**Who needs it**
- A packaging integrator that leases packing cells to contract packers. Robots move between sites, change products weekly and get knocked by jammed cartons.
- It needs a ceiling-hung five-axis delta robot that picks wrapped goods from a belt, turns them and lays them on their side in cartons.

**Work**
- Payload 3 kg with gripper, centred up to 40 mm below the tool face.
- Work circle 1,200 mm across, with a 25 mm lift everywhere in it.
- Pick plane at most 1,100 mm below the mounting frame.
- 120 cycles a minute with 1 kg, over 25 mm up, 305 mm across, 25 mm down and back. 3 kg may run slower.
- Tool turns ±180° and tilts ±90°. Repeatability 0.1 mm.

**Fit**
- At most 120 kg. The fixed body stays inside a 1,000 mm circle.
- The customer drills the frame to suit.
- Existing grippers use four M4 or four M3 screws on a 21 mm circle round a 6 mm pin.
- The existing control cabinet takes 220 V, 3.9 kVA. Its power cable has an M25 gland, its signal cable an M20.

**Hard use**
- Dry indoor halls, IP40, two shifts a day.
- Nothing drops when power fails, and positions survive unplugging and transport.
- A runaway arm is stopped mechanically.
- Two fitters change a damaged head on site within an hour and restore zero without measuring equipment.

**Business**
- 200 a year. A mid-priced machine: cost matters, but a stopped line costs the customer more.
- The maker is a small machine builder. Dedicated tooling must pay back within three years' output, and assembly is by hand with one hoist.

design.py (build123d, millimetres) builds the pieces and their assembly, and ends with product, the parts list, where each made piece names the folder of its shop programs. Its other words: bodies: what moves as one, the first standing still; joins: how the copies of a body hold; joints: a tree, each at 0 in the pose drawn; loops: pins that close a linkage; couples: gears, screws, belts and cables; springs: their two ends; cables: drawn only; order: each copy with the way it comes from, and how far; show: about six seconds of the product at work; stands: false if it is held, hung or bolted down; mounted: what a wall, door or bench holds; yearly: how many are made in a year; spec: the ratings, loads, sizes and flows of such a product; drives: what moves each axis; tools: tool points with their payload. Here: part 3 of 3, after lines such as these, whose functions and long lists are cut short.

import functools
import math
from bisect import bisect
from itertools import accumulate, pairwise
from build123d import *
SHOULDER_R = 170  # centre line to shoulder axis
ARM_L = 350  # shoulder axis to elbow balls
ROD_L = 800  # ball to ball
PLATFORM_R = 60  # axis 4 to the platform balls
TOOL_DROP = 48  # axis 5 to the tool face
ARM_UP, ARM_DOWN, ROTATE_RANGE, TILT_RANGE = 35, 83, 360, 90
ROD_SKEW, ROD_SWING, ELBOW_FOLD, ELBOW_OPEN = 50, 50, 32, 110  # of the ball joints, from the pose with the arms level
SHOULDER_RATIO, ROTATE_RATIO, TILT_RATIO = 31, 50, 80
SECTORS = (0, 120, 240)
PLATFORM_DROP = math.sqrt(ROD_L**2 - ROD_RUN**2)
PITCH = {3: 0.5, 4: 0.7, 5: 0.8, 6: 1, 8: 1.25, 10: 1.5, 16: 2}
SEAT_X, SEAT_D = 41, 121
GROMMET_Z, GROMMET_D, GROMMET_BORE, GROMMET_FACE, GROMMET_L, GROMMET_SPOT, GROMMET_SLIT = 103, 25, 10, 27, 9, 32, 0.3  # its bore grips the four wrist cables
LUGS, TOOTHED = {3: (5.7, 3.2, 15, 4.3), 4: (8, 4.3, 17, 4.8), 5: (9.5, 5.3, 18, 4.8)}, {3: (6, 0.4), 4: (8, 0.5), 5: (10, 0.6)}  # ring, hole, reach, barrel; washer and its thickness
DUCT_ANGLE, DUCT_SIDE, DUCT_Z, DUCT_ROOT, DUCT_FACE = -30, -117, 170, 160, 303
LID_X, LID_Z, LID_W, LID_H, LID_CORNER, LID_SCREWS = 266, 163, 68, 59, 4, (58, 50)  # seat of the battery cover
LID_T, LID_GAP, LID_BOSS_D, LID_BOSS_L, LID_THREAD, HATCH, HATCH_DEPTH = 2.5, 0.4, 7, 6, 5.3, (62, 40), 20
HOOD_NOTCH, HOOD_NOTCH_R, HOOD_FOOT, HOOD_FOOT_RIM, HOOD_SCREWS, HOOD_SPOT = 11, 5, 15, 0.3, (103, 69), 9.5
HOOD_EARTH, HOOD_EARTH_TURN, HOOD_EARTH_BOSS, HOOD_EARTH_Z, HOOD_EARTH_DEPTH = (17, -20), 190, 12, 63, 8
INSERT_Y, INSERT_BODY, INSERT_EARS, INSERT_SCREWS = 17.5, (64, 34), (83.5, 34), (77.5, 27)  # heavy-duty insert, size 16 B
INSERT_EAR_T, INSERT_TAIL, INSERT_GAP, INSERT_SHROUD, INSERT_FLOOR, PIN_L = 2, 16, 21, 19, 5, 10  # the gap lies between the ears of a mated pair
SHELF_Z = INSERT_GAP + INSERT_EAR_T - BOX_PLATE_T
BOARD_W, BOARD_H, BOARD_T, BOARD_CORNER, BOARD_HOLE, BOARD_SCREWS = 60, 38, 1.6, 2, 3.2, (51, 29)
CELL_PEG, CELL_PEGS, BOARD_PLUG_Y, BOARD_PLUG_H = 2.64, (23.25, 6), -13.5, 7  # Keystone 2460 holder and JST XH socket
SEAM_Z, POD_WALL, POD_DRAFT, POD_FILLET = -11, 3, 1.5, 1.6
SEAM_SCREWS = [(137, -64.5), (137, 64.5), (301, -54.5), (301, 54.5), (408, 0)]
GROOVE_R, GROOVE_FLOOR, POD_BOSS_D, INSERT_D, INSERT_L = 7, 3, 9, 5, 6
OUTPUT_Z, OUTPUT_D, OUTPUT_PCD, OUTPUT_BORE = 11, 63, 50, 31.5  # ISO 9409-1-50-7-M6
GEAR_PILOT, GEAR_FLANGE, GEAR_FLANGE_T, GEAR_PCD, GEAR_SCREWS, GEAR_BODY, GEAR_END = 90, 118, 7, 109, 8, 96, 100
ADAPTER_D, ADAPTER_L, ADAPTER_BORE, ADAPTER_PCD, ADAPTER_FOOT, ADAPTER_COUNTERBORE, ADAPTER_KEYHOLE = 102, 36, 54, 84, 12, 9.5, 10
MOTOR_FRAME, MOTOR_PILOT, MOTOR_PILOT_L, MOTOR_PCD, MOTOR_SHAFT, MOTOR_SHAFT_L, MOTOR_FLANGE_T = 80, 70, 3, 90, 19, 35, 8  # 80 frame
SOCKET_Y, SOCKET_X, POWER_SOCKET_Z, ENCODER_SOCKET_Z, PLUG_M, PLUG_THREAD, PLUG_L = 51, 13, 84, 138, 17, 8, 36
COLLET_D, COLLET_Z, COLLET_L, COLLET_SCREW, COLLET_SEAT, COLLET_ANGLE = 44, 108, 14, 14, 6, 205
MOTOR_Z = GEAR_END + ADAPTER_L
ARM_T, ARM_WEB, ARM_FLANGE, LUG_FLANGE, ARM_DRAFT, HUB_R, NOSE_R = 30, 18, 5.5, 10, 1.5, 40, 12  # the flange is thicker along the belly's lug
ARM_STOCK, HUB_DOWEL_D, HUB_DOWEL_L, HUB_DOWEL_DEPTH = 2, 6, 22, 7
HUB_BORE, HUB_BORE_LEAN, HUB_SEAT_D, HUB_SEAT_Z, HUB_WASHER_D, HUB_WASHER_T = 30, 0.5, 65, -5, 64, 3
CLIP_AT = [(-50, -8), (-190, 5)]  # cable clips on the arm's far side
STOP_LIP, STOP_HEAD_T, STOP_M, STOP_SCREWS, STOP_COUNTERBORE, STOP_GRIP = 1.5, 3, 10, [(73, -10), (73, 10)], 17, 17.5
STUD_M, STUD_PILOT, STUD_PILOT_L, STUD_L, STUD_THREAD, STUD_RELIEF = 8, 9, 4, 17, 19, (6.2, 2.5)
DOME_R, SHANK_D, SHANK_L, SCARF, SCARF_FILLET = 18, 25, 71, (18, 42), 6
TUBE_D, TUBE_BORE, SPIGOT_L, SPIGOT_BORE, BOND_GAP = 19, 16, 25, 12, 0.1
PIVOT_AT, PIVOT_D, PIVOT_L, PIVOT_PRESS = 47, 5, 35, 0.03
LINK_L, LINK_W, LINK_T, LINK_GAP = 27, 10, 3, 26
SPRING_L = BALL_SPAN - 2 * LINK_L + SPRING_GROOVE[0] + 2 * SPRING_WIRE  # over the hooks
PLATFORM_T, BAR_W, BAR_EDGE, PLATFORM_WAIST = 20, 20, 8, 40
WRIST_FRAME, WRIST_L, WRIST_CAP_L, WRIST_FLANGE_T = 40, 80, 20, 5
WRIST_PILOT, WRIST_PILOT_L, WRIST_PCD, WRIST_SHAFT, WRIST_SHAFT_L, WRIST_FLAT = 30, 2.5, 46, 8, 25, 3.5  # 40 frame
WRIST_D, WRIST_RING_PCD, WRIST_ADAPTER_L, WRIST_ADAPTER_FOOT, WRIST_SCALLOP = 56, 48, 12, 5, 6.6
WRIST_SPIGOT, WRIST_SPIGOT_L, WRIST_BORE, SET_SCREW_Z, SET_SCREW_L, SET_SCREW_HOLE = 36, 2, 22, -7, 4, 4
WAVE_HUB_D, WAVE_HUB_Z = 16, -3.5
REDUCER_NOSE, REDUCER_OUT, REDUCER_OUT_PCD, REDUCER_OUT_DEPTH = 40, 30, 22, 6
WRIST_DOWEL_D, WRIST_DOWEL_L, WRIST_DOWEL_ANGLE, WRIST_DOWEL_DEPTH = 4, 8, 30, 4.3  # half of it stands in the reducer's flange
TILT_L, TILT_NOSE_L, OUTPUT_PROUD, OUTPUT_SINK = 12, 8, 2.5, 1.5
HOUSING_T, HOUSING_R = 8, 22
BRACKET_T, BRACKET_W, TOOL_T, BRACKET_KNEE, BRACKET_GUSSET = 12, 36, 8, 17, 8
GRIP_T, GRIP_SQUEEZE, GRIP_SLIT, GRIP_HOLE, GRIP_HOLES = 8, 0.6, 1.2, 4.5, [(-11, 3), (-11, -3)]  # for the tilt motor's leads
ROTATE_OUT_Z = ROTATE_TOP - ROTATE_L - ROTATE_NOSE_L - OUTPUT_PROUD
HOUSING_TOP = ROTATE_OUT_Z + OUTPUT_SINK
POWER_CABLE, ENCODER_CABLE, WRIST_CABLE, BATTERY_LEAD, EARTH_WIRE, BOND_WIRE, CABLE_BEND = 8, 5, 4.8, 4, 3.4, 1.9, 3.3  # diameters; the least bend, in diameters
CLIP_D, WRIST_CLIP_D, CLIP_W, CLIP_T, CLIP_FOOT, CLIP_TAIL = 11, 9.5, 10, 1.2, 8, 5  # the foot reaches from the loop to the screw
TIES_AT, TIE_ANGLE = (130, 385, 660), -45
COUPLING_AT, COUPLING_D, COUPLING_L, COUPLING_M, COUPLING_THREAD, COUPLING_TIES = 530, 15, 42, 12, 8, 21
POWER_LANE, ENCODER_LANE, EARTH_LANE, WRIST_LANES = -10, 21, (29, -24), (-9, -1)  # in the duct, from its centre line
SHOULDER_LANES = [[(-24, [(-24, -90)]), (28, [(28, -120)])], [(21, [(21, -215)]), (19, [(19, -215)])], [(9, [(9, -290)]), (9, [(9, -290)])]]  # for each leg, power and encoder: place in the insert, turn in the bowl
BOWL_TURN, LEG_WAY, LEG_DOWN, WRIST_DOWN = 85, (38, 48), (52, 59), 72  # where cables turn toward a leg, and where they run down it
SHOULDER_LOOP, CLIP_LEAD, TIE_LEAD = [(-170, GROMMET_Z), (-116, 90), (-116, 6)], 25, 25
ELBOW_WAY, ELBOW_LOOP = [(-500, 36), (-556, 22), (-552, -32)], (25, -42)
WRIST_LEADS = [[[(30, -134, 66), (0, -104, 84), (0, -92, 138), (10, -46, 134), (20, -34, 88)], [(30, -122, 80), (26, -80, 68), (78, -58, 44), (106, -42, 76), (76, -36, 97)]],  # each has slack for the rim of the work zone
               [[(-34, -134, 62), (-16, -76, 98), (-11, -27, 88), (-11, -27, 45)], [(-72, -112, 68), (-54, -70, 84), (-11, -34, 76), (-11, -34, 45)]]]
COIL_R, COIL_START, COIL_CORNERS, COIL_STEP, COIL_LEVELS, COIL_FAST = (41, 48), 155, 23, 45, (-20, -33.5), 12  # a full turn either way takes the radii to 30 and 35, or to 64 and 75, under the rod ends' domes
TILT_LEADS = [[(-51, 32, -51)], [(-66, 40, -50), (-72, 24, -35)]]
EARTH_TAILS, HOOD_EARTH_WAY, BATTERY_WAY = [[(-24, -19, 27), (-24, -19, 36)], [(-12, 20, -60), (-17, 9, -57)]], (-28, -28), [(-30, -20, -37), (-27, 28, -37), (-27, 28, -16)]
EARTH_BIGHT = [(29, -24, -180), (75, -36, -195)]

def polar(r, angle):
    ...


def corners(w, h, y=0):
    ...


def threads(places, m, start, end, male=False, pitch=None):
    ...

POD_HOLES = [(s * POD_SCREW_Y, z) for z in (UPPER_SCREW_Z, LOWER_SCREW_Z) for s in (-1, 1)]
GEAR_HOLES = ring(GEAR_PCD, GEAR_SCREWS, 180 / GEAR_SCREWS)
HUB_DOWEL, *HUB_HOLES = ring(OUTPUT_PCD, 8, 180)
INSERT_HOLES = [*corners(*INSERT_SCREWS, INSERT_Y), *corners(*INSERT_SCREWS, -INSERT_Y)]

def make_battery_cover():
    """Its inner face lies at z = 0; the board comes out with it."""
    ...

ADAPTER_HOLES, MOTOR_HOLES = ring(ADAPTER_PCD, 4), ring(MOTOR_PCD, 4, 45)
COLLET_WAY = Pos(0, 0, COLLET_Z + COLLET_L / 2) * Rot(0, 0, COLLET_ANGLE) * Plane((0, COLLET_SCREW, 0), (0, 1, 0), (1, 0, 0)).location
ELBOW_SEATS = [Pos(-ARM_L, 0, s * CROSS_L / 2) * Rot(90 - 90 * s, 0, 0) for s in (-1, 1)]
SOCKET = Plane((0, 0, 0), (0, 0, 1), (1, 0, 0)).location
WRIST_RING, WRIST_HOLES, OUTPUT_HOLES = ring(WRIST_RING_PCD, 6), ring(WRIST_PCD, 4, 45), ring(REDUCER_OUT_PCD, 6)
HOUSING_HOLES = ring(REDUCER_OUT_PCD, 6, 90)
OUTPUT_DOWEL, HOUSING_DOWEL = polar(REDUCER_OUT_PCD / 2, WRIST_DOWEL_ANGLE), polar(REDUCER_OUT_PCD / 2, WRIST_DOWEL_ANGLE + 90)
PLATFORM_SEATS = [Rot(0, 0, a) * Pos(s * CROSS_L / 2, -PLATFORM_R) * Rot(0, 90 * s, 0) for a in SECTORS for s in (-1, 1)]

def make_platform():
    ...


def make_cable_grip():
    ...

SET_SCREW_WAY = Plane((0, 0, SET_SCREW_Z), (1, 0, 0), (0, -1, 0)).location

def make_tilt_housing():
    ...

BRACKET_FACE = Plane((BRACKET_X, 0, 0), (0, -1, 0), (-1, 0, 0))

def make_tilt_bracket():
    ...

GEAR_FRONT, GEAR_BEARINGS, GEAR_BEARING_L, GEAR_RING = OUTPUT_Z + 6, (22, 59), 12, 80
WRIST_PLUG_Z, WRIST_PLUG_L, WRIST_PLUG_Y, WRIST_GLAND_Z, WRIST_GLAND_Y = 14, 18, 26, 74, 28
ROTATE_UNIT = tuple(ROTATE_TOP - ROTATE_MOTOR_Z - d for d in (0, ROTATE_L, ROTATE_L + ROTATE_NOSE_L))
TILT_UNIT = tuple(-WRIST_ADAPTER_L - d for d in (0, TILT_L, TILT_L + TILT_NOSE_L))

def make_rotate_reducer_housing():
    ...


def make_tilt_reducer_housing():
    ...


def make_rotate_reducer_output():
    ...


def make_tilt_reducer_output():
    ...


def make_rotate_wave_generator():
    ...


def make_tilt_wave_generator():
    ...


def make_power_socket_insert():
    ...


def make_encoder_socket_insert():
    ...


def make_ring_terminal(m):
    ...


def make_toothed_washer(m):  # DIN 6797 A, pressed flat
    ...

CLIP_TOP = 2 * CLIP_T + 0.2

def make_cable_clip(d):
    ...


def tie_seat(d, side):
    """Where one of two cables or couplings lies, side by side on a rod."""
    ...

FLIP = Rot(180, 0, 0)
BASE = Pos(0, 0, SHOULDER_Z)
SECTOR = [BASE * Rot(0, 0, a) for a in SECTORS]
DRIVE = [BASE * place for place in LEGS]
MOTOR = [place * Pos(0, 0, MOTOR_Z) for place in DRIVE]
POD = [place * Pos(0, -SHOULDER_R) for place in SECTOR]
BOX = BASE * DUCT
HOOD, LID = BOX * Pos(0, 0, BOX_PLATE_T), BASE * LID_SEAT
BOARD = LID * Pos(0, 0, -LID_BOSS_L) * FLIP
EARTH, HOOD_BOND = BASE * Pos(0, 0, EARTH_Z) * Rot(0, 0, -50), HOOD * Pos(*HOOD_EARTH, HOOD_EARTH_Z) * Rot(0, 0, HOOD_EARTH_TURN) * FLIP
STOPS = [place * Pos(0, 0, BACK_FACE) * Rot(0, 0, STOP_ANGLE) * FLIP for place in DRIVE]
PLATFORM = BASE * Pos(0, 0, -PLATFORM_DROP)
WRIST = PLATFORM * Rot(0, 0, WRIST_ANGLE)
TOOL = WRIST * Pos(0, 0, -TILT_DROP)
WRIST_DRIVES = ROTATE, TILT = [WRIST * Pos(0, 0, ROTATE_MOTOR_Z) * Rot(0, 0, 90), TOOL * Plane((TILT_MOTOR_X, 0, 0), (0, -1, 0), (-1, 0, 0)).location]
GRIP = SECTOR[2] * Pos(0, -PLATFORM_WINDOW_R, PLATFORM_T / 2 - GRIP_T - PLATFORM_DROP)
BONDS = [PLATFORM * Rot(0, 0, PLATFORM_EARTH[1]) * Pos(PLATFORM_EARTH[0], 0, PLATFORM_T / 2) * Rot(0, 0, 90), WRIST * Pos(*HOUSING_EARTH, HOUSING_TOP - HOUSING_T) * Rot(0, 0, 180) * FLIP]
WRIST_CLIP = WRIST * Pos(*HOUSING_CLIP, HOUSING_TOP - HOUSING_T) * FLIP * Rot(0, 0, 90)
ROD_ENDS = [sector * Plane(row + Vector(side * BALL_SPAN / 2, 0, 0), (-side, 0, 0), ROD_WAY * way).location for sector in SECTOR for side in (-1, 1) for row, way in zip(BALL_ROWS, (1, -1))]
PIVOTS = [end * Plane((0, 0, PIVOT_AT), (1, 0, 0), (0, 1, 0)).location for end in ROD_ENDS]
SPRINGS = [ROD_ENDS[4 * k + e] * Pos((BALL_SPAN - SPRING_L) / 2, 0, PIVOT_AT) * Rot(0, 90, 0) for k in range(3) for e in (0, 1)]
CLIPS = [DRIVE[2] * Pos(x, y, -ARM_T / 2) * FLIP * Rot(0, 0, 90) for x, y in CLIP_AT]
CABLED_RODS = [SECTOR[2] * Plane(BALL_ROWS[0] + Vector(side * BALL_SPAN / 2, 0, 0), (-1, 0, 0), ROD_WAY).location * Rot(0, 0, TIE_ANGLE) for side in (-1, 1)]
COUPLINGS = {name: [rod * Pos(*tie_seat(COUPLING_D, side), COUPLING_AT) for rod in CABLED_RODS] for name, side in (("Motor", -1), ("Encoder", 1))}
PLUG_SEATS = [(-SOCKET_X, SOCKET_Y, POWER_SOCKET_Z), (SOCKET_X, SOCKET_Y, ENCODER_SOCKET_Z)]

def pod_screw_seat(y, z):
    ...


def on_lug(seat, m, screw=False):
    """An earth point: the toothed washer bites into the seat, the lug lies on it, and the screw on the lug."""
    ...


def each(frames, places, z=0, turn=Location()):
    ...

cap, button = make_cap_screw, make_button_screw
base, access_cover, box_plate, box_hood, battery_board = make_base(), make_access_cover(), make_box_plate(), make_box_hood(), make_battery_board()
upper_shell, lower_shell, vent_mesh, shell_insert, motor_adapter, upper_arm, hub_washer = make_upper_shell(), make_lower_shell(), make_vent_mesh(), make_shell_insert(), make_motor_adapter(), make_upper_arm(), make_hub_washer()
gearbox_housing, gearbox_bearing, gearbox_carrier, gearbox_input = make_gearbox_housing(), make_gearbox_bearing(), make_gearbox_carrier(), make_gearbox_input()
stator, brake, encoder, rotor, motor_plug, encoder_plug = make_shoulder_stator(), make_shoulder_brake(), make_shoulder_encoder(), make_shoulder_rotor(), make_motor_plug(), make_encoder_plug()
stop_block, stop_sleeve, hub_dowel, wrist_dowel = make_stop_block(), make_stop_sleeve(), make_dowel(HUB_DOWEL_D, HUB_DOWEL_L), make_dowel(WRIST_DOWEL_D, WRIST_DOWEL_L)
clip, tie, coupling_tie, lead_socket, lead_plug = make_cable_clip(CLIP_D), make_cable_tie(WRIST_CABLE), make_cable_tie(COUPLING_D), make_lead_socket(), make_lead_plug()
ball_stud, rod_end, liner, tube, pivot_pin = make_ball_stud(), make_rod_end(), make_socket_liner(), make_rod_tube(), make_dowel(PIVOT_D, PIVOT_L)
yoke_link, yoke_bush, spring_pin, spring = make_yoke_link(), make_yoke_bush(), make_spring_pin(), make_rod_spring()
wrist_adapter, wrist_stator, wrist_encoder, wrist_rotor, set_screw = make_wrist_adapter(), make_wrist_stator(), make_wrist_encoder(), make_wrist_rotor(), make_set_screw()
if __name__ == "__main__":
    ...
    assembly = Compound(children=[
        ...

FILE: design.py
        *[at * cap(5, 20) for at in each([HOOD], corners(*HOOD_SCREWS), HOOD_FOOT)],  # Hood screw
        BOX * Pos(0, -INSERT_Y, INSERT_GAP) * FLIP * make_power_socket_insert(),  # Power socket insert-1
        BOX * Pos(0, INSERT_Y, INSERT_GAP) * FLIP * make_encoder_socket_insert(),  # Encoder socket insert-1
        *[at * button(3, 8) for at in each([BOX], INSERT_HOLES, INSERT_GAP, FLIP)],  # Socket insert screw
        HOOD_BOND * make_toothed_washer(4),  # Hood toothed washer-1
        on_lug(HOOD_BOND, 4) * make_ring_terminal(4),  # Hood earth terminal-1
        on_lug(HOOD_BOND, 4, True) * cap(4, 8),  # Hood earth screw-1
        LID * make_battery_cover(),  # Battery cover-1
        *[at * button(3, 8) for at in each([LID], corners(*LID_SCREWS), LID_T)],  # Battery cover screw
        BOARD * battery_board,  # Battery board-1
        *[at * button(3, 6) for at in each([BOARD], corners(*BOARD_SCREWS), BOARD_T)],  # Board screw
        *[at * stop_block for at in STOPS],  # Stop block
        *[at * stop_sleeve for at in STOPS],  # Stop sleeve
        *[at * cap(STOP_M, 35) for at in each(STOPS, STOP_SCREWS, STOP_GRIP)],  # Stop screw, thread lock
        *[at * gearbox_housing for at in DRIVE],  # Gearbox housing
        *[at * Pos(0, 0, z) * gearbox_bearing for at in DRIVE for z in GEAR_BEARINGS],  # Gearbox bearing
        *[at * gearbox_carrier for at in DRIVE],  # Gearbox carrier
        *[at * gearbox_input for at in DRIVE],  # Gearbox input
        *[at * COLLET_WAY * Pos(0, 0, COLLET_SEAT) * cap(5, 20) for at in DRIVE],  # Collet screw
        *[at * cap(5, 16) for at in each(DRIVE, GEAR_HOLES, SEAT_X + GEAR_FLANGE_T)],  # Gearbox screw
        *[at * Pos(0, 0, GEAR_END) * motor_adapter for at in DRIVE],  # Motor adapter
        *[at * cap(5, 20) for at in each(DRIVE, ADAPTER_HOLES, GEAR_END + ADAPTER_FOOT)],  # Adapter screw
        *[at * stator for at in MOTOR],  # Shoulder motor stator
        *[at * brake for at in MOTOR],  # Shoulder motor brake
        *[at * encoder for at in MOTOR],  # Shoulder motor encoder
        *[at * rotor for at in MOTOR],  # Shoulder motor rotor
        *[at * cap(6, 20) for at in each(MOTOR, MOTOR_HOLES, MOTOR_FLANGE_T)],  # Motor screw
        *[at * Pos(PLUG_SEATS[0]) * motor_plug for at in MOTOR],  # Motor plug
        *[at * Pos(PLUG_SEATS[1]) * encoder_plug for at in MOTOR],  # Encoder plug
        *[at * upper_shell for at in POD],  # Upper pod shell
        *[at * lower_shell for at in POD],  # Lower pod shell
        *[at * vent_mesh for at in POD],  # Vent mesh
        *[at * shell_insert for at in each(POD, SEAM_SCREWS, SEAM_Z, FLIP)],  # Shell insert
        *[at * cap(4, 8) for at in each(POD, SEAM_SCREWS, SEAM_Z - GROOVE_FLOOR, FLIP)],  # Seam screw, nylon patch
        *[at * pod_screw_seat(y, z) * cap(4, 10) for at in POD for y, z in POD_HOLES],  # Pod screw, nylon patch
        *[at * upper_arm for at in DRIVE],  # Upper arm
        *[at * Pos(0, 0, HUB_SEAT_Z - HUB_WASHER_T) * hub_washer for at in DRIVE],  # Hub washer
        *[at * hub_dowel for at in each(DRIVE, [HUB_DOWEL], OUTPUT_Z + HUB_DOWEL_DEPTH, FLIP)],  # Hub dowel
        *[at * cap(6, 30) for at in each(DRIVE, HUB_HOLES, HUB_SEAT_Z - HUB_WASHER_T, FLIP)],  # Hub screw, thread lock
        *[at * seat * ball_stud for at in DRIVE for seat in ELBOW_SEATS],  # Ball stud
        *[PLATFORM * seat * ball_stud for seat in PLATFORM_SEATS],  # Ball stud
        *[at * Pos(0, 0, SHANK_L) * tube for at in ROD_ENDS[::2]],  # Rod tube
        *[at * rod_end for at in ROD_ENDS],  # Rod end
        *[at * SOCKET * liner for at in ROD_ENDS],  # Socket liner
        *[at * Pos(0, 0, -PIVOT_L / 2) * pivot_pin for at in PIVOTS],  # Pivot pin
        *[at * turn * Pos(0, 0, LINK_GAP / 2) * yoke_link for at in PIVOTS for turn in (Location(), FLIP)],  # Yoke link
        *[at * turn * Pos(0, 0, LINK_GAP / 2) * yoke_bush for at in PIVOTS for turn in (Location(), FLIP)],  # Yoke bush
        *[at * Pos(LINK_L, 0) * spring_pin for at in PIVOTS],  # Spring pin
        *[at * turn * Pos(LINK_L, 0, LINK_GAP / 2 + LINK_T) * cap(3, 8) for at in PIVOTS for turn in (Location(), FLIP)],  # Yoke screw, thread lock
        *[at * spring for at in SPRINGS],  # Rod spring
        *[at * Pos(-CLIP_D / 2 - CLIP_FOOT, 0) * clip for at in CLIPS],  # Cable clip
        WRIST_CLIP * Pos(-WRIST_CLIP_D / 2 - CLIP_FOOT, 0) * make_cable_clip(WRIST_CLIP_D),  # Wrist cable clip-1
        *[at * Pos(0, 0, CLIP_TOP) * button(4, 10) for at in (*CLIPS, WRIST_CLIP)],  # Clip screw
        *[rod * Pos(0, 0, z) * tie for rod in CABLED_RODS for z in TIES_AT],  # Cable tie
        *[rod * Pos(0, 0, COUPLING_AT + s * COUPLING_TIES) * coupling_tie for rod in CABLED_RODS for s in (-1, 1)],  # Coupling tie
        *[at * lead_socket for at in COUPLINGS["Motor"]],  # Motor lead socket
        *[at * FLIP * lead_plug for at in COUPLINGS["Motor"]],  # Motor lead plug
        *[at * lead_socket for at in COUPLINGS["Encoder"]],  # Encoder lead socket
        *[at * FLIP * lead_plug for at in COUPLINGS["Encoder"]],  # Encoder lead plug
        PLATFORM * make_platform(),  # Platform-1
        GRIP * make_cable_grip(),  # Cable grip-1
        *[at * make_toothed_washer(3) for at in BONDS],  # Wrist toothed washer
        *[on_lug(at, 3) * make_ring_terminal(3) for at in BONDS],  # Wrist earth terminal
        *[on_lug(at, 3, True) * cap(3, 8) for at in BONDS],  # Wrist earth screw
        *[at * wrist_adapter for at in WRIST_DRIVES],  # Wrist adapter
        *[at * cap(3, 25) for at in each(WRIST_DRIVES, WRIST_RING, WRIST_ADAPTER_FOOT - WRIST_ADAPTER_L)],  # Ring screw, thread lock
        *[at * wrist_stator for at in WRIST_DRIVES],  # Wrist motor stator
        *[at * wrist_encoder for at in WRIST_DRIVES],  # Wrist motor encoder
        *[at * wrist_rotor for at in WRIST_DRIVES],  # Wrist motor rotor
        *[at * cap(3, 12) for at in each(WRIST_DRIVES, WRIST_HOLES, WRIST_FLANGE_T)],  # Wrist motor screw, thread lock
        *[at * SET_SCREW_WAY * Pos(0, 0, WRIST_FLAT + SET_SCREW_L) * set_screw for at in WRIST_DRIVES],  # Set screw, thread lock
        ROTATE * make_rotate_reducer_housing(),  # Rotate reducer housing-1
        ROTATE * make_rotate_wave_generator(),  # Rotate wave generator-1
        ROTATE * make_rotate_reducer_output(),  # Rotate reducer output-1
        WRIST * make_tilt_housing(),  # Tilt housing-1
        *[at * cap(3, 12) for at in each([WRIST], HOUSING_HOLES, HOUSING_TOP - HOUSING_T, FLIP)],  # Housing screw, thread lock
        TILT * make_tilt_reducer_housing(),  # Tilt reducer housing-1
        TILT * make_tilt_wave_generator(),  # Tilt wave generator-1
        TILT * make_tilt_reducer_output(),  # Tilt reducer output-1
        *[at * Pos(*OUTPUT_DOWEL, unit[2] - OUTPUT_PROUD - WRIST_DOWEL_L / 2) * wrist_dowel for at, unit in zip(WRIST_DRIVES, (ROTATE_UNIT, TILT_UNIT))],  # Wrist dowel
        TOOL * make_tilt_bracket(),  # Tilt bracket-1
        *[at * cap(3, 16) for at in each([TOOL * BRACKET_FACE.location], OUTPUT_HOLES, -BRACKET_T, FLIP)],  # Bracket screw, thread lock
    ])


# ================================================================ product
def point(frame, x=0, y=0, z=0):
    return [round(v, 4) for v in (frame * Pos(x, y, z)).position]


def way(frame, x=0, y=0, z=1):
    return [round(v, 6) for v in ((frame * Pos(x, y, z)).position - frame.position).normalized()]


def copies(name, count=1, k=0):
    """The k-th set of so many copies."""
    return [f"{name}-{k * count + i + 1}" for i in range(count)]


def one(name, k=0):
    return f"{name}-{k + 1}"


def put(what, frame, direction=(0, 0, 1), travel=40, **more):
    return {"put": [what] if isinstance(what, str) else what, "from": way(frame, *direction), "travel": travel, **more}


def led(what, frame, *moves):
    return {"put": [what], "path": [[round(v * Vector(m).length, 3) for v in way(frame, *m)] for m in moves]}


BACK = (0, 0, -1)
GEARBOX = "planetary reducer, flange size 90, two stages, 31 to 1, 140 N m rated, 210 N m peak, backlash 3 arcmin, with taper roller bearings and lip seals"
SERVO = "AC servo motor, 80 frame, 1 kW, 220 V, 3000 rpm, 3.18 N m, with 24 V brake 3.2 N m and 17-bit multi-turn absolute encoder"
WRIST_SERVO = "AC servo motor, 40 frame, 100 W, 220 V, 6000 rpm at most, 0.32 N m, with 24 V brake 0.32 N m and 17-bit multi-turn absolute encoder"
ROTATE_GEAR = "strain wave reducer unit, size 14, 50 to 1, 5.4 N m rated, 18 N m peak, with crossed roller bearing and lip seal"
TILT_GEAR = "strain wave reducer unit, flat, size 14, 80 to 1, 5.4 N m rated, 16 N m peak, with crossed roller bearing and lip seal"
SHOULDER_PLUGS = {"Motor": "power coding, 5 poles and earth, 630 V, 20 A", "Encoder": "signal coding, 8 poles, screened, 60 V, 3.6 A"}
LEAD_COUPLINGS = {"Motor": "M12 M, keyed, 5 poles and earth, screened, 630 V, 8 A", "Encoder": "M12 A, keyed, 8 poles, screened, 30 V, 2 A"}
BLACK, RED, BRIGHT, ANODISED = "black paint", "#d8100f paint", "bright steel", "black anodised"
SET_SCREW_THREAD = [{"male": False, "d": 3, "pitch": PITCH[3], "from": point(SET_SCREW_WAY, z=WRIST_SHAFT / 2), "to": point(SET_SCREW_WAY, z=WAVE_HUB_D / 2)}]


def made(folder, material, finish, **more):
    return {"folder": folder, "material": material, "finish": finish, **more}


def unit(name, material, finish, grams, **more):
    return {"bought": name, "material": material, "finish": finish, "grams": grams, **more}


def output_threads(unit_z):
    face = unit_z[2] - OUTPUT_PROUD
    return threads(OUTPUT_HOLES, 3, face, face + REDUCER_OUT_DEPTH + 0.5)


PIECES = {
    "Base": made("base", "cast iron", RED),
    "Access cover": made("access_cover", "steel DC01", RED),
    "Box plate": made("box_plate", "aluminium 5052-H32", BLACK),
    "Box hood": made("box_hood", "aluminium A356", BLACK),
    "Battery cover": made("battery_cover", "aluminium 6061-T6", RED),
    "Battery board": made("battery_board", "FR4", "green"),
    "Upper pod shell": made("upper_shell", "ABS", "#d8100f plastic"),
    "Lower pod shell": made("lower_shell", "ABS", "black plastic"),
    "Motor adapter": made("motor_adapter", "aluminium 6061-T6", "aluminium"),

    "Stop block": made("stop_block", "steel C45", "blackened steel"),
    "Stop sleeve": made("stop_sleeve", "rubber NBR", "black rubber"),
    "Upper arm": made("upper_arm", "aluminium A356", BLACK, threads=[{"male": False, "d": STUD_M, "pitch": PITCH[STUD_M], "from": point(s, z=-STUD_PILOT_L - 1), "to": point(s, z=-STUD_THREAD)} for s in ELBOW_SEATS]),
    "Hub washer": made("hub_washer", "stainless steel 304", "stainless steel"),
    "Ball stud": made("ball_stud", "stainless steel 420", BRIGHT, threads=threads([(0, 0)], STUD_M, -STUD_PILOT_L - STUD_RELIEF[1], -STUD_L, male=True)),
    "Rod end": made("rod_end", "aluminium 6061-T6", ANODISED),
    "Socket liner": made("socket_liner", "acetal (POM)", "black plastic"),
    "Yoke link": made("yoke_link", "steel DC01", "blackened steel"),
    "Spring pin": made("spring_pin", "stainless steel 303", "stainless steel"),
    "Rod spring": made("rod_spring", "spring steel", "blackened steel"),
    "Platform": made("platform", "aluminium 6061-T6", ANODISED, threads=[{"male": False, "d": STUD_M, "pitch": PITCH[STUD_M], "from": point(s, z=-STUD_PILOT_L - 1), "to": point(s, z=-STUD_THREAD)} for s in PLATFORM_SEATS]),
    "Cable grip": made("cable_grip", "rubber EPDM", "black rubber"),
    "Wrist adapter": made("wrist_adapter", "aluminium 6061-T6", ANODISED),
    "Tilt housing": made("tilt_housing", "aluminium 6061-T6", ANODISED),
    "Tilt bracket": made("tilt_bracket", "aluminium 6061-T6", ANODISED),
    "Gearbox housing": unit(GEARBOX, "alloy steel", "blackened steel", 2500, threads=threads(ADAPTER_HOLES, 5, GEAR_END, GEAR_END - 12)),
    "Gearbox bearing": unit(GEARBOX, "bearing steel", BRIGHT, 170),
    "Gearbox carrier": unit(GEARBOX, "alloy steel", BRIGHT, 1850, threads=threads(HUB_HOLES, 6, OUTPUT_Z, OUTPUT_Z + 14)),
    "Gearbox input": unit(GEARBOX, "alloy steel", BRIGHT, 330, threads=[{"male": False, "d": 5, "pitch": PITCH[5], "from": point(COLLET_WAY, z=-0.75), "to": point(COLLET_WAY, z=-17)}]),
    "Shoulder motor stator": unit(SERVO, "aluminium", BLACK, 2200, threads=threads([PLUG_SEATS[0][:2]], PLUG_M, POWER_SOCKET_Z, POWER_SOCKET_Z + PLUG_THREAD + 2, pitch=1)),
    "Shoulder motor brake": unit(SERVO, "steel", BLACK, 650),
    "Shoulder motor encoder": unit(SERVO, "aluminium", "black plastic", 150, threads=threads([PLUG_SEATS[1][:2]], PLUG_M, ENCODER_SOCKET_Z, ENCODER_SOCKET_Z + PLUG_THREAD + 2, pitch=1)),
    "Shoulder motor rotor": unit(SERVO, "steel", BRIGHT, 950),
    **{f"{name} plug": unit(f"circular connector plug M17, keyed, {kind}", "zinc", "nickel", 45, threads=threads([(0, 0)], PLUG_M, 0, PLUG_THREAD, male=True, pitch=1)) for name, kind in SHOULDER_PLUGS.items()},
    "Wrist motor stator": unit(WRIST_SERVO, "aluminium", BLACK, 360),
    "Wrist motor encoder": unit(WRIST_SERVO, "pbt", "black plastic", 40),
    "Wrist motor rotor": unit(WRIST_SERVO, "steel", BRIGHT, 100),
    "Rotate reducer housing": unit(ROTATE_GEAR, "alloy steel", "blackened steel", 230, threads=threads(WRIST_RING, 3, ROTATE_UNIT[0], ROTATE_UNIT[0] - 8)),
    "Rotate wave generator": unit(ROTATE_GEAR, "bearing steel", BRIGHT, 45, threads=SET_SCREW_THREAD),
    "Rotate reducer output": unit(ROTATE_GEAR, "alloy steel", BRIGHT, 55, threads=output_threads(ROTATE_UNIT)),
    "Tilt reducer housing": unit(TILT_GEAR, "alloy steel", "blackened steel", 170),
    "Tilt wave generator": unit(TILT_GEAR, "bearing steel", BRIGHT, 35, threads=SET_SCREW_THREAD),
    "Tilt reducer output": unit(TILT_GEAR, "alloy steel", BRIGHT, 50, threads=output_threads(TILT_UNIT)),
    "Rod tube": unit(f"carbon fibre tube {TUBE_D} x {TUBE_BORE}, roll wrapped, cut to {ROD_L - 2 * SHANK_L}", "carbon fibre", "#222426 plastic", 80),
    "Power insert": unit("heavy-duty connector insert, size 16 B, 32 pins and earth, 500 V, 16 A, keyed", "pc", "dark grey plastic", 110),
    "Encoder insert": unit("heavy-duty connector insert, size 16 B, 40 pins, 250 V, 10 A, keyed", "pc", "dark grey plastic", 90),
    "Power socket insert": unit("heavy-duty connector insert, size 16 B, 32 sockets and earth, 500 V, 16 A, keyed", "pc", "dark grey plastic", 115),
    "Encoder socket insert": unit("heavy-duty connector insert, size 16 B, 40 sockets, 250 V, 10 A, keyed", "pc", "dark grey plastic", 95),
    **{f"{name} lead socket": unit(f"circular cable socket {kind}", "tpu", "black plastic", 16, threads=threads([(0, 0)], COUPLING_M, 0, -COUPLING_THREAD - 1, pitch=1)) for name, kind in LEAD_COUPLINGS.items()},
    **{f"{name} lead plug": unit(f"circular cable plug {kind}", "tpu", "black plastic", 16, threads=threads([(0, 0)], COUPLING_M, 0, COUPLING_THREAD, male=True, pitch=1)) for name, kind in LEAD_COUPLINGS.items()},
    "Grommet": unit(f"slit rubber grommet for a 25 mm hole, {GROMMET_BORE} mm bore, 9 mm wall", "rubber", "black rubber", 7),
    "Vent mesh": unit("stainless steel wire mesh, 0.8 mm openings, 0.3 mm wire, cut to shape", "stainless steel 304", "stainless steel", 40),
    "Hood earth terminal": unit("crimp ring terminal M4, 1.5-2.5 mm2", "copper, tinned", "tin", 0.8),
    "Hood toothed washer": unit("toothed lock washer DIN 6797 A, M4", "spring steel", "zinc steel", 0.1),
    "Earth terminal": unit("crimp ring terminal M5, 1.5-2.5 mm2", "copper, tinned", "tin", 0.9),
    "Wrist earth terminal": unit("crimp ring terminal M3, 0.5-1.5 mm2", "copper, tinned", "tin", 0.6),
    "Wrist toothed washer": unit("toothed lock washer DIN 6797 A, M3", "spring steel", "zinc steel", 0.05),
    "Yoke bush": unit("flanged plain bush 5 x 6 x 4, flange 10 x 1, plastic", "pa6", "dark grey plastic", 0.1),
    "Cable clip": unit(f"nylon P-clip {CLIP_D} mm, 10 wide, M4, black", "pa6", "black plastic", 0.95, flexible=True),
    "Wrist cable clip": unit("nylon P-clip 9.5 mm, 10 wide, M4, black", "pa6", "black plastic", 0.8, flexible=True),
    "Cable tie": unit("black nylon cable tie, 3.6 x 100", "pa66", "black plastic", 0.5, flexible=True),
    "Coupling tie": unit("black nylon cable tie, 3.6 x 140", "pa66", "black plastic", 0.7, flexible=True),
    "Toothed washer": unit("toothed lock washer DIN 6797 A, M5", "spring steel", "zinc steel", 0.2),
    "Shell insert": {"bought": f"INSERT M4x{INSERT_L}"},
    "Hub dowel": {"bought": f"ISO2338 {HUB_DOWEL_D}x{HUB_DOWEL_L}"},
    "Wrist dowel": {"bought": f"ISO2338 {WRIST_DOWEL_D}x{WRIST_DOWEL_L}"},
    "Pivot pin": {"bought": f"ISO2338 {PIVOT_D}x{PIVOT_L}"},
    "Set screw, thread lock": {"bought": f"ISO4026 M3x{SET_SCREW_L}"},
    "Box screw": {"bought": "ISO7380 M4x12", "finish": "blackened steel"},
    "Battery cover screw": {"bought": "ISO7380 M3x8", "finish": "blackened steel"},
    "Hood screw": {"bought": "ISO4762 M5x20", "finish": "blackened steel"},
    **{name: {"bought": size, "finish": "stainless steel"} for name, size in {"Seam screw, nylon patch": "ISO4762 M4x8", "Pod screw, nylon patch": "ISO4762 M4x10", "Yoke screw, thread lock": "ISO4762 M3x8", "Ring screw, thread lock": "ISO4762 M3x25"}.items()},
    **{name: {"bought": size, "finish": "zinc steel"} for name, size in {"Wrist motor screw, thread lock": "ISO4762 M3x12", "Housing screw, thread lock": "ISO4762 M3x12", "Bracket screw, thread lock": "ISO4762 M3x16"}.items()},  # class 12.9, zinc flake
    **{name: {"bought": size} for name, size in {
        "Cover screw": "ISO7380 M5x12", "Earth screw": "ISO4762 M5x10", "Insert screw": "ISO7380 M3x6", "Board screw": "ISO7380 M3x6", "Collet screw": "ISO4762 M5x20",
        "Gearbox screw": "ISO4762 M5x16", "Adapter screw": "ISO4762 M5x20", "Motor screw": "ISO4762 M6x20", "Hub screw, thread lock": "ISO4762 M6x30", "Clip screw": "ISO7380 M4x10",
        "Wrist earth screw": "ISO4762 M3x8", "Hood earth screw": "ISO4762 M4x8", "Socket insert screw": "ISO7380 M3x8", "Stop screw, thread lock": f"ISO4762 M{STOP_M}x35"}.items()},
}

ARMS, RODS = [f"arm {k + 1}" for k in range(3)], [f"rod {k + 1} {side}" for k in range(3) for side in ("left", "right")]
YOKES = [f"{end} yokes {k + 1}" for k in range(3) for end in ("elbow", "platform")]
SHOULDERS = [f"shoulder {k + 1}" for k in range(3)]
YOKE_ENDS = [(4 * k + e, 4 * k + 2 + e) for k in range(3) for e in (0, 1)]


def yoke(i):
    return [*copies("Yoke link", 2, i), *copies("Yoke bush", 2, i), one("Spring pin", i), *copies("Yoke screw, thread lock", 2, i)]


def wrist_motor(k):
    return [one("Wrist adapter", k), *copies("Ring screw, thread lock", 6, k), one("Wrist motor stator", k), one("Wrist motor encoder", k), *copies("Wrist motor screw, thread lock", 4, k)]


def bond(k):
    return [one(f"Wrist {part}", k) for part in ("toothed washer", "earth terminal", "earth screw")]


def couplings(k, halves=("socket", "plug")):
    return [one(f"{name} lead {half}", k) for name in LEAD_COUPLINGS for half in halves]


BODIES = {
    "base": ["Base-1"],
    **{ARMS[k]: [one("Upper arm", k), one("Gearbox carrier", k), one("Hub washer", k), one("Hub dowel", k), *copies("Hub screw, thread lock", 7, k), *copies("Ball stud", 2, k),
                 *(copies("Cable clip", 2) + copies("Clip screw", 2) if k == 2 else [])] for k in range(3)},
    **{f"rotor {k + 1}": [one("Shoulder motor rotor", k), one("Gearbox input", k), one("Collet screw", k)] for k in range(3)},
    **{RODS[r]: [one("Rod tube", r), *copies("Rod end", 2, r), *copies("Socket liner", 2, r), *copies("Pivot pin", 2, r),
                 *([*copies("Cable tie", 3, r - 4), *copies("Coupling tie", 2, r - 4), *couplings(r - 4)] if r > 3 else [])] for r in range(6)},
    **{YOKES[j]: [*yoke(left), *yoke(right), one("Rod spring", j)] for j, (left, right) in enumerate(YOKE_ENDS)},  # two yokes that only the taut spring holds in line
    "platform": ["Platform-1", *copies("Ball stud", 6, 1), "Rotate reducer housing-1", *wrist_motor(0), "Cable grip-1", *bond(0)],
    "rotate rotor": ["Wrist motor rotor-1", "Rotate wave generator-1", "Set screw, thread lock-1"],
    "wrist": ["Tilt housing-1", "Rotate reducer output-1", "Wrist dowel-1", *copies("Housing screw, thread lock", 6), "Tilt reducer housing-1", *wrist_motor(1), *bond(1), "Wrist cable clip-1", "Clip screw-3"],
    "tilt rotor": ["Wrist motor rotor-2", "Tilt wave generator-1", "Set screw, thread lock-2"],
    "tool": ["Tilt bracket-1", "Tilt reducer output-1", "Wrist dowel-2", *copies("Bracket screw, thread lock", 6)],
}

JOINS = [
    *[[one("Rod end", i), one("Rod tube", i // 2), "glue"] for i in range(12)],
    *[[one(name, i), one("Rod end", i), how] for name, how in (("Socket liner", "snap"), ("Pivot pin", "press")) for i in range(12)],
    *[[one("Yoke bush", i), one("Yoke link", i), "press"] for i in range(24)],  # moulded oversize and drawn as fitted; the flange keeps it in
    *[[insert, one("Upper pod shell", k), "press"] for k in range(3) for insert in copies("Shell insert", 5, k)],  # knurled, and melted into their bosses
    *[[one("Gearbox input", k), one("Shoulder motor rotor", k), "clamp"] for k in range(3)],
    *[[one("Cable tie", i), one("Rod tube", 4 + i // 3), "tie"] for i in range(6)],
    *[[tie, held, "tie"] for k in range(2) for tie, half in zip(copies("Coupling tie", 2, k), ("socket", "plug")) for held in (one("Rod tube", 4 + k), *couplings(k, [half]))],
    ["Grommet-1", "Base-1", "snap"],
    *[[one("Vent mesh", k), one("Lower pod shell", k), "glue"] for k in range(3)],
    ["Cable grip-1", "Platform-1", "press"],
]


def hinge(name, on, moves, frame, span=None, axis=(0, 0, 1)):
    return {"name": name, "type": "hinge", "on": on, "moves": moves, "at": point(frame), "axis": way(frame, *axis), **({"range": span} if span else {})}


def ball(name, on, moves, end, turn):
    return {"name": name, "type": "ball", "on": on, "moves": moves, "at": point(end), "axis": way(end, 1, 0, 0), "range": {"tilt": [-ROD_SKEW, ROD_SKEW], "lean": [-ROD_SKEW, ROD_SKEW], "turn": turn}}


JOINTS = [
    *[hinge(SHOULDERS[k], "base", ARMS[k], DRIVE[k], [-ARM_UP, ARM_DOWN]) for k in range(3)],
    *[hinge(f"motor {k + 1}", "base", f"rotor {k + 1}", MOTOR[k]) for k in range(3)],
    *[ball(f"elbow {RODS[r][4:]}", ARMS[r // 2], RODS[r], ROD_ENDS[2 * r], [-ELBOW_FOLD, ELBOW_OPEN] if r % 2 else [-ELBOW_OPEN, ELBOW_FOLD]) for r in range(6)],
    ball("platform ball", RODS[0], "platform", ROD_ENDS[1], [-ROD_SWING, ROD_SWING]),
    *[hinge(f"{YOKES[j]} pivot", RODS[left // 2], YOKES[j], PIVOTS[left], [-ROD_SKEW, ROD_SKEW]) for j, (left, right) in enumerate(YOKE_ENDS)],
    hinge("rotate", "platform", "wrist", WRIST * Pos(0, 0, ROTATE_OUT_Z), [-ROTATE_RANGE, ROTATE_RANGE]),
    hinge("rotate motor", "platform", "rotate rotor", ROTATE),
    hinge("tilt", "wrist", "tool", TILT * Pos(0, 0, TILT_UNIT[2]), [-TILT_RANGE, TILT_RANGE]),
    hinge("tilt motor", "wrist", "tilt rotor", TILT),
]
LOOPS = [
    *[{"between": [RODS[r], "platform"], "type": "ball", "at": point(ROD_ENDS[2 * r + 1]), "axis": way(ROD_ENDS[2 * r + 1])} for r in range(1, 6)],
    *[{"between": [YOKES[j], RODS[right // 2]], "at": point(PIVOTS[right], z=(LINK_GAP + LINK_T) / 2), "axis": way(PIVOTS[right])} for j, (left, right) in enumerate(YOKE_ENDS)],
]
COUPLES = [
    *[{"follows": f"motor {k + 1}", "drive": SHOULDERS[k], "ratio": SHOULDER_RATIO, "between": [one("Gearbox input", k), one("Gearbox carrier", k)], "unit": True} for k in range(3)],
    {"follows": "rotate motor", "drive": "rotate", "ratio": -ROTATE_RATIO, "between": ["Rotate wave generator-1", "Rotate reducer output-1"], "unit": True},
    {"follows": "tilt motor", "drive": "tilt", "ratio": -TILT_RATIO, "between": ["Tilt wave generator-1", "Tilt reducer output-1"], "unit": True},
]
DRIVES = [
    *[{"joint": SHOULDERS[k], "by": [one("Shoulder motor stator", k), one("Shoulder motor rotor", k)], "rated": 93, "peak": 210, "speed": 580, "brake": True} for k in range(3)],
    {"joint": "rotate", "by": ["Wrist motor stator-1", "Wrist motor rotor-1"], "rated": 5.4, "peak": 18, "speed": 720, "brake": True},
    {"joint": "tilt", "by": ["Wrist motor stator-2", "Wrist motor rotor-2"], "rated": 5.4, "peak": 16, "speed": 450, "brake": True},
]


def stop_steps(k):
    at = DRIVE[k]
    return [{"group": f"stop {k + 1}", "steps": [{"put": [one("Stop block", k)]}, put(one("Stop sleeve", k), at, travel=30)]},
            put(f"@stop {k + 1}", at, BACK, 15), put(copies("Stop screw, thread lock", 2, k), at, BACK, 60)]


def shoulder_steps(k):
    at = DRIVE[k]
    return [
        put([one("Gearbox housing", k), *copies("Gearbox bearing", 2, k), one("Gearbox carrier", k), one("Gearbox input", k)], at, travel=110),
        put(copies("Gearbox screw", 8, k), at, travel=70), put(one("Motor adapter", k), at), put(copies("Adapter screw", 4, k), at, travel=50),
        put([one(f"Shoulder motor {part}", k) for part in ("stator", "brake", "encoder", "rotor")], at, travel=50),
        put(copies("Motor screw", 4, k), at, travel=190), put(one("Collet screw", k), at * COLLET_WAY, travel=65), *[led(one(f"{name} plug", k), at, (0, 0, -12), (0, 25, 0), (70 * side, 0, 0)) for name, side in zip(SHOULDER_PLUGS, (-1, 1))],
        put(one("Hub dowel", k), at, BACK, 15),
        {"group": ARMS[k], "steps": [{"put": [one("Upper arm", k)]}, *[put(stud, at * seat, travel=25) for stud, seat in zip(copies("Ball stud", 2, k), ELBOW_SEATS)]]},
        put(f"@{ARMS[k]}", at, BACK, 25), put(one("Hub washer", k), at, BACK, 20), put(copies("Hub screw, thread lock", 7, k), at, BACK, 40),
    ]


def link_steps(i):
    return {"group": one("bushed link", i), "steps": [{"put": [one("Yoke link", i)]}, put(one("Yoke bush", i), PIVOTS[i // 2], (0, 0, 1 if i % 2 else -1), 8)]}


def bond_steps(k):
    return [put(piece, BONDS[k], travel=15) for piece in bond(k)]


def rod_steps(r):
    steps = [{"put": [one("Rod tube", r)]}]
    for i in (2 * r, 2 * r + 1):
        end, pivot, (near, far) = ROD_ENDS[i], PIVOTS[i], copies("bushed link", 2, i)
        steps += [put(one("Rod end", i), end, BACK, 30), put(one("Socket liner", i), end * SOCKET, travel=15), put(one("Pivot pin", i), pivot, travel=35),
                  put(f"@{near}", pivot, travel=10), put(f"@{far}", pivot, BACK, 10), put(one("Spring pin", i), pivot, (1, 0, 0), 15),
                  put(one("Yoke screw, thread lock", 2 * i), pivot, travel=15), put(one("Yoke screw, thread lock", 2 * i + 1), pivot, BACK, 15)]
    return {"group": RODS[r], "steps": steps}


def wrist_drive_steps(k):
    at = WRIST_DRIVES[k]
    return [put(one("Wrist adapter", k), at, travel=20), put(copies("Ring screw, thread lock", 6, k), at, travel=35),
            put([one(f"Wrist motor {part}", k) for part in ("stator", "encoder", "rotor")], at, travel=30),
            put(copies("Wrist motor screw, thread lock", 4, k), at, travel=95), put(one("Set screw, thread lock", k), at * SET_SCREW_WAY, travel=30)]


def hang(r):
    end = ROD_ENDS[2 * r]
    return led(f"@{RODS[r]}", end, (-13, 0, 0), (0, -120 if r % 2 else 120, 0))


def spring_step(j):
    """From outside the pair, on the balls' side: one open hook goes over its pin, and a spring hook draws the other over the second."""
    return led(one("Rod spring", j), ROD_ENDS[YOKE_ENDS[j][0]], (0, 0, -14), (0, -40 if j % 2 else 40, 0))


def pod_steps(k):
    at = POD[k]
    return [{"group": f"pod top {k + 1}", "steps": [{"put": [one("Upper pod shell", k)]}, put(copies("Shell insert", 5, k), at, BACK, 10)]},
            put(f"@pod top {k + 1}", at, (1, 0, 0), 260), put(copies("Pod screw, nylon patch", 2, 2 * k), at, (1, 0, 0), 20),
            {"group": f"pod bottom {k + 1}", "steps": [{"put": [one("Lower pod shell", k)]}, put(one("Vent mesh", k), at, travel=150)]},
            put(f"@pod bottom {k + 1}", at, BACK, 70), put(copies("Seam screw, nylon patch", 5, k), at, BACK, 120), put(copies("Pod screw, nylon patch", 2, 2 * k + 1), at, (1, 0, 0), 20)]


# The ball studs go in with thread lock too. It would crack ABS, so the shells' screws have a nylon patch.
ORDER = [
    {"put": ["Base-1"]}, put("Toothed washer-1", BASE, travel=160), put("Earth terminal-1", BASE, travel=160), put("Earth screw-1", BASE, travel=170), put("Grommet-1", DRIVE[2], BACK, 20),
    *[step for steps in (stop_steps, shoulder_steps) for k in range(3) for step in steps(k)],
    put(copies("Cable clip", 2), DRIVE[2], BACK, 15), put(copies("Clip screw", 2), DRIVE[2], BACK, 25),
    {"group": "connectors", "steps": [{"put": ["Box plate-1"]}, put(["Power insert-1", "Encoder insert-1"], BOX, BACK, 25), put(copies("Insert screw", 8), BOX, BACK, 25)]},
    put("@connectors", BOX, travel=25), put(copies("Box screw", 4), BOX, travel=25),
    {"group": "battery", "steps": [{"put": ["Battery cover-1"]}, put("Battery board-1", BOARD, travel=10), put(copies("Board screw", 4), BOARD, travel=15)]},
    put("@battery", LID, travel=35), put(copies("Battery cover screw", 4), LID, travel=20),
    {"group": "cabinet plug", "steps": [
        {"put": ["Box hood-1"]}, *[put(f"Hood {part}-1", BOX, BACK, 75) for part in ("toothed washer", "earth terminal", "earth screw")],
        put(["Power socket insert-1", "Encoder socket insert-1"], BOX, BACK, 40), put(copies("Socket insert screw", 8), BOX, BACK, 30)]},
    put("@cabinet plug", BOX, travel=25), put(copies("Hood screw", 4), BOX, travel=85),
    put("Access cover-1", BASE, travel=20), put(copies("Cover screw", 6), BASE, travel=25),
    {"group": "head", "steps": [
        {"put": ["Platform-1"]}, *[put(stud, PLATFORM * seat, travel=20) for stud, seat in zip(copies("Ball stud", 6, 1), PLATFORM_SEATS)], put("Cable grip-1", PLATFORM, travel=15),
        put(["Rotate reducer housing-1", "Rotate wave generator-1", "Rotate reducer output-1"], ROTATE, BACK, 35), *wrist_drive_steps(0), *bond_steps(0),
        put("Wrist dowel-1", ROTATE, BACK, 10), put("Tilt housing-1", ROTATE, BACK, 15), put(copies("Housing screw, thread lock", 6), ROTATE, BACK, 25), *bond_steps(1),
        put("Wrist cable clip-1", ROTATE, BACK, 15), put("Clip screw-3", ROTATE, BACK, 20),
        put(["Tilt reducer housing-1", "Tilt wave generator-1", "Tilt reducer output-1"], TILT, travel=70), *wrist_drive_steps(1),
        put("Wrist dowel-2", TILT, BACK, 10), put("Tilt bracket-1", TILT, BACK, 60), put(copies("Bracket screw, thread lock", 6), TILT, BACK, 25)]},
    *[link_steps(i) for i in range(24)], *[rod_steps(r) for r in range(6)],
    # The head waits on a stand at its height. One gripper holds a pair of rods on its four balls until both of its springs are on.
    hang(0), led("@head", ROD_ENDS[1], (13, 0, 0), (0, 0, -150)), hang(1), spring_step(0), spring_step(1),
    *[step for k in (1, 2) for step in (hang(2 * k), hang(2 * k + 1), spring_step(2 * k), spring_step(2 * k + 1))],
    *[step for k in range(2) for socket, plug in zip(couplings(k, ["socket"]), couplings(k, ["plug"])) for step in (put(socket, CABLED_RODS[k], (1, 0, 0), 25), put(plug, CABLED_RODS[k], travel=12))],
    {"put": [*copies("Cable tie", 6), *copies("Coupling tie", 4)], "in_place": "tied"},
    *[step for k in range(3) for step in pod_steps(k)],
]


def beside(points, offset):
    """The same way moved aside by offset, as the cables of a bundle lie."""
    ways = [(b - a).normalized() for a, b in pairwise(points)]
    out = [points[0] + offset]
    for p, a, b in zip(points[1:], ways, ways[1:]):
        k = offset.dot(b) / (1 + a.dot(b))
        out.append(p + offset - a * k)
        offset = offset - (a + b) * k
    return [*out, points[-1] + offset]


def cable(d, finish, *stretches, bend=CABLE_BEND):
    """A cable along the corners of (body, points) stretches; each corner is rounded to so many diameters, or as far as there is room."""
    bodies, points = zip(*[(body, p) for body, some in stretches for p in some])
    runs = [b - a for a, b in pairwise(points)]
    ways = [run.normalized() for run in runs]
    turns = [0, *(math.tan(math.radians(a.get_angle(b)) / 2) for a, b in pairwise(ways)), 0]
    room = [run.length / (a + b + 1e-6) for run, (a, b) in zip(runs, pairwise(turns))]
    stations = [(bodies[0], points[0], ways[0])]
    for k in range(1, len(runs)):
        reach = turns[k] * min(bend * d, room[k - 1], room[k])
        stations += [(bodies[k], points[k] - ways[k - 1] * reach, ways[k - 1]), (bodies[k], points[k] + ways[k] * reach, ways[k])]
    stations.append((bodies[-1], points[-1], ways[-1]))
    stations = [stations[0], *(b for b, c in pairwise(stations[1:]) if (c[1] - b[1]).length > d / 2 and (b[1] - points[0]).length > d / 2), stations[-1]]
    return {"d": d, "finish": finish, "through": [[body, [round(v, 2) for v in p], [round(v, 4) for v in w]] for body, p, w in stations]}


def within(frame, *points):
    return [(frame * Pos(p)).position for p in points]


def into_lug(seat, m):
    _, _, reach, barrel = LUGS[m]
    return within(on_lug(seat, m), (reach + 2.5 * barrel, 0, barrel / 2), (reach, 0, barrel / 2))


def from_insert(x, y):
    return within(BOX, (x, y, -INSERT_TAIL))


def shoulder_cable(k, side, x, bowl):
    """Through the bowl, down leg k and past the gearbox to the power (-1) or the encoder (1) plug."""
    y, (plug_x, plug_y, plug_z) = POWER_LANE if side < 0 else ENCODER_LANE, PLUG_SEATS[side > 0]
    high, tail, (aside, up), down_at = DUCT_Z + y, MOTOR_Z + plug_z - PLUG_L, LEG_WAY, LEG_DOWN[side > 0]
    leg = [(side * aside, high, down_at), (side * aside, up, down_at), (side * aside, up, tail - 48), (plug_x, plug_y, tail - 14), (plug_x, plug_y, tail)]
    points = [*from_insert(x, y), *within(BOX, *[(bx, y, bz) for bx, bz in bowl]), *within(DRIVE[k], *([(BOWL_TURN, high, down_at)] if k else []), *leg)]
    return cable(POWER_CABLE if side < 0 else ENCODER_CABLE, "black rubber", ("base", points))


def along_rod(axis, side, d, *places):
    return within(CABLED_RODS[1 - axis], *[(*tie_seat(d, side), z) for z in places])


def wrist_cable(axis, side):
    """For the power (-1) or the encoder (1) of the rotate (0) or the tilt (1) motor: along arm 3 and one of its rods, to a socket."""
    sector, y, lay = SECTOR[2], POWER_LANE if side < 0 else ENCODER_LANE, WRIST_CABLE / 2 + 0.05
    turn, x, socket = 2 * axis - 1, WRIST_LANES[axis], COUPLING_AT - COUPLING_L
    clip_x, (first, second) = -ARM_T / 2 - CLIP_D / 2 - CLIP_T, [(-SHOULDER_R + cx, cy + CLIP_D / 2 + CLIP_FOOT) for cx, cy in CLIP_AT]
    loop = [(clip_x, *p) for p in SHOULDER_LOOP]
    arm = [(clip_x, cy + s * CLIP_LEAD, cz) for cy, cz in (first, second) for s in (1, -1)] + [(clip_x, second[0] - 3 * CLIP_LEAD, ELBOW_WAY[0][1])]
    bundle = [(WRIST_DOWN, -SHOULDER_R, GROMMET_Z + 30), (WRIST_DOWN, -SHOULDER_R, GROMMET_Z), *loop, *arm]
    bundle = beside([Vector(p) for p in bundle], Vector(-turn * lay, -side * lay, 0))
    bowl = [*from_insert(x, y), *within(BOX, (x, y, 20 - DUCT_FACE)), *within(sector, (bundle[0].X, -SHOULDER_R + 80 + 5 * turn, DUCT_Z + y), (bundle[0].X, bundle[0].Y, DUCT_Z + y))]
    elbow = [(ELBOW_LOOP[axis] - side * 3, ey + side * 2, ez - side * turn * 4 * (ez > 0)) for ey, ez in ELBOW_WAY]
    rod = along_rod(axis, side, WRIST_CABLE, TIES_AT[0] - TIE_LEAD, TIES_AT[1] + TIE_LEAD) + along_rod(axis, side, COUPLING_D, socket - TIE_LEAD, socket)
    return cable(WRIST_CABLE, "black rubber", ("base", bowl + within(sector, *bundle[1:-5])), (ARMS[2], within(sector, *bundle[-5:], *elbow[:-1])), (RODS[5 - axis], within(sector, elbow[-1]) + rod), bend=2 * CABLE_BEND)


def wrist_lead(axis, side):
    """A wrist motor's own lead, from its plug on the rod. The tilt motor's two go on through the grip, as coils round the reducer, and through the clip on the tilt housing."""
    plug, k = COUPLING_AT + COUPLING_L, side > 0
    rod = along_rod(axis, side, COUPLING_D, plug, plug + TIE_LEAD) + along_rod(axis, side, WRIST_CABLE, TIES_AT[2] - TIE_LEAD, TIES_AT[2] + TIE_LEAD / 2)
    head = within(SECTOR[2] * Pos(0, 0, -PLATFORM_DROP), *WRIST_LEADS[axis][k])
    entry = [(0, WRIST_GLAND_Y + d, WRIST_GLAND_Z) if k else (0, WRIST_PLUG_Y, WRIST_PLUG_Z + WRIST_PLUG_L + d) for d in (21 - 4 * k * axis, 0)]
    entry = within(WRIST_DRIVES[axis], *entry)
    if not axis:
        return cable(WRIST_CABLE, "black rubber", (RODS[5], rod + head[:2]), ("platform", head[2:] + entry), bend=2 * CABLE_BEND)
    (top, bottom), r = COIL_LEVELS, COIL_R[k] / math.cos(math.radians(COIL_STEP / 2))
    grip = within(GRIP, *[(*GRIP_HOLES[k], z) for z in (2.5 * GRIP_T, 0, top + GRIP_T - PLATFORM_T / 2)])
    coil = within(WRIST, *[(*polar(r, COIL_START + i * COIL_STEP), top + (bottom - top) * i / (COIL_CORNERS - 1)) for i in range(COIL_CORNERS)])
    clip = within(WRIST_CLIP, *[(-WRIST_CLIP_D / 2 - CLIP_FOOT - side * WRIST_CABLE / 2, y, WRIST_CLIP_D / 2 + CLIP_T) for y in (-1.3 * CLIP_W, CLIP_W / 2)])
    return cable(WRIST_CABLE, "black rubber", (RODS[4], rod), ("platform", head + grip + coil[:COIL_FAST]), ("wrist", coil[COIL_FAST:] + clip + within(WRIST, *TILT_LEADS[k]) + entry), bend=3 * CABLE_BEND)


# Supplies, all from the control cabinet, which is not part of this product:
#   DC link 310 V from 220 V mains, 3.9 kVA: three servo drives of 5.8 A rated, held to 13 A for the gearboxes' peak, and two of 1.1 A rated, held to 1.8 A and 1 A for the reducers';
#     each trips on following error, on overcurrent, and on its motor's overload
#   24 V, fused at 2.5 A: five brakes, each on the brake output of its drive (3 x 0.48 A, 2 x 0.25 A)
#   The stop buttons on cabinet and pendant open the safety relay: it drops the DC link and the 24 V, and all five brakes close.
# Cables, from the power insert (500 V, 16 A a contact) and the encoder insert:
#   shoulder motors and brakes 1 to 3: three phases and earth of 1.5 mm2, a brake pair of 0.5 mm2, screened, 8 mm, to an M17 plug with the power coding
#   shoulder encoders 1 to 3: 3 pairs of 0.2 mm2, screened, 5 mm, to an M17 plug with the signal coding
#   rotate and tilt motors and brakes: three phases, earth and a brake pair of 0.25 mm2, screened, high-flex, 4.8 mm, to a keyed M12 coupling on the rod, and on to the motor's side
#   rotate and tilt encoders: 3 pairs of 0.14 mm2, screened, high-flex, 4.8 mm, to a keyed M12 coupling on the rod, and on to the gland on the motor's cap
#   the tilt motor's two leads cross axis 4 as heat-set retractile coils of polyurethane cable, clamped at both ends
#   battery lead: 5 pairs from the board's keyed plug to the encoder insert, each wire crimped into one pin with its encoder's battery wire
#   protective earth: 2.5 mm2 from the power inserts to the casting's own screw and to the hood's; the head's runs inside the wrist motors' cables,
#     and a tail of 0.75 mm2 from each motor's terminals, which does not move, goes to the platform's screw and to the tilt housing's
# The robot carries the pins and the hood the live sockets; the glands of the cabinet's two cables close the hood.
# The harness and the battery lead are cut 150 mm longer than they are drawn, so that the box plate and the battery cover draw out
# The cell is changed with the hood plugged in and the cabinet's 5 V on, so the turn counts are kept.
CABLES = [
    *[shoulder_cable(k, side, x, bowl) for k, lanes in enumerate(SHOULDER_LANES) for side, (x, bowl) in zip((-1, 1), lanes)],
    *[wrist_cable(axis, side) for axis in (0, 1) for side in (-1, 1)],
    *[wrist_lead(axis, side) for axis in (0, 1) for side in (-1, 1)],
    cable(BATTERY_LEAD, "grey rubber", ("base", within(BOARD, (0, BOARD_PLUG_Y, BOARD_T + BOARD_PLUG_H)) + within(BOX, *BATTERY_WAY))),
    cable(EARTH_WIRE, "green rubber", ("base", from_insert(*EARTH_LANE) + within(BOX, *EARTH_BIGHT) + into_lug(EARTH, 5))),
    cable(EARTH_WIRE, "green rubber", ("base", within(HOOD, *[(*HOOD_EARTH_WAY, z) for z in (SHELF_Z - INSERT_EAR_T + INSERT_TAIL, HOOD_EARTH_Z - 3)]) + into_lug(HOOD_BOND, 4))),
    *[cable(BOND_WIRE, "green rubber", (body, into_lug(seat, 3)[::-1] + within(frame, *tail))) for body, frame, seat, tail in zip(("platform", "wrist"), (PLATFORM, WRIST), BONDS, EARTH_TAILS)],
]


def reaching(x, y, z):
    """The shoulder angles that move the platform by x, y and z."""
    angles = {}
    for name, sector in zip(SHOULDERS, SECTORS):
        to = Vector(x, y, z - PLATFORM_DROP).rotate(Axis.Z, -sector) + Vector(0, SHOULDER_R - PLATFORM_R, 0)
        lean = math.acos((to.length**2 + ARM_L**2 - ROD_L**2) / (2 * ARM_L * math.hypot(to.Y, to.Z)))
        angles[name] = round(math.degrees(math.atan2(-to.Z, -to.Y) - lean), 1)
    return angles


PICK_AND_PLACE = [((-330, -120, 70), {"rotate": 90}, 0.8), ((-330, -120, 5), {}, 0.35), ((-330, -120, 70), {}, 0.35), ((0, 0, 110), {"rotate": 0, "tilt": 45}, 0.5),
                  ((300, -200, 70), {"rotate": -180, "tilt": 90}, 0.7), ((300, -200, 5), {}, 0.35), ((300, -200, 70), {}, 0.35), ((60, 330, 70), {"rotate": 180, "tilt": 0}, 1.0),
                  ((60, 330, 5), {}, 0.35), ((60, 330, 70), {"tilt": -60}, 0.45), ((0, 0, 40), {"rotate": 0, "tilt": 0}, 0.7), ((0, 0, 0), {}, 0.3)]

product = {
    "name": "Five-axis delta robot, 3 kg, 1200 mm",
    "yearly": 200,
    "pieces": PIECES,
    "bodies": BODIES,
    "joins": JOINS,
    "joints": JOINTS,
    "loops": LOOPS,
    "couples": COUPLES,
    "drives": DRIVES,
    "tools": [{"on": "Tilt bracket-1", "at": point(TOOL, z=-TOOL_DROP), "payload_kg": 3}],
    "springs": [{"copy": one("Rod spring", j), "from": [YOKES[j], point(at)], "to": [YOKES[j], point(at, z=SPRING_L)]} for j, at in enumerate(SPRINGS)],  # from the left yoke to the right one
    "cables": CABLES,
    "order": ORDER,
    "show": [{"move": {**reaching(*to), **wrist}, "seconds": seconds} for to, wrist, seconds in PICK_AND_PLACE],
    "stands": False,
    "mounted": ["Base-1"],
    "spec": {"grams": 107000, "volts": 220, "watts": 3900, "ip": 40},
}
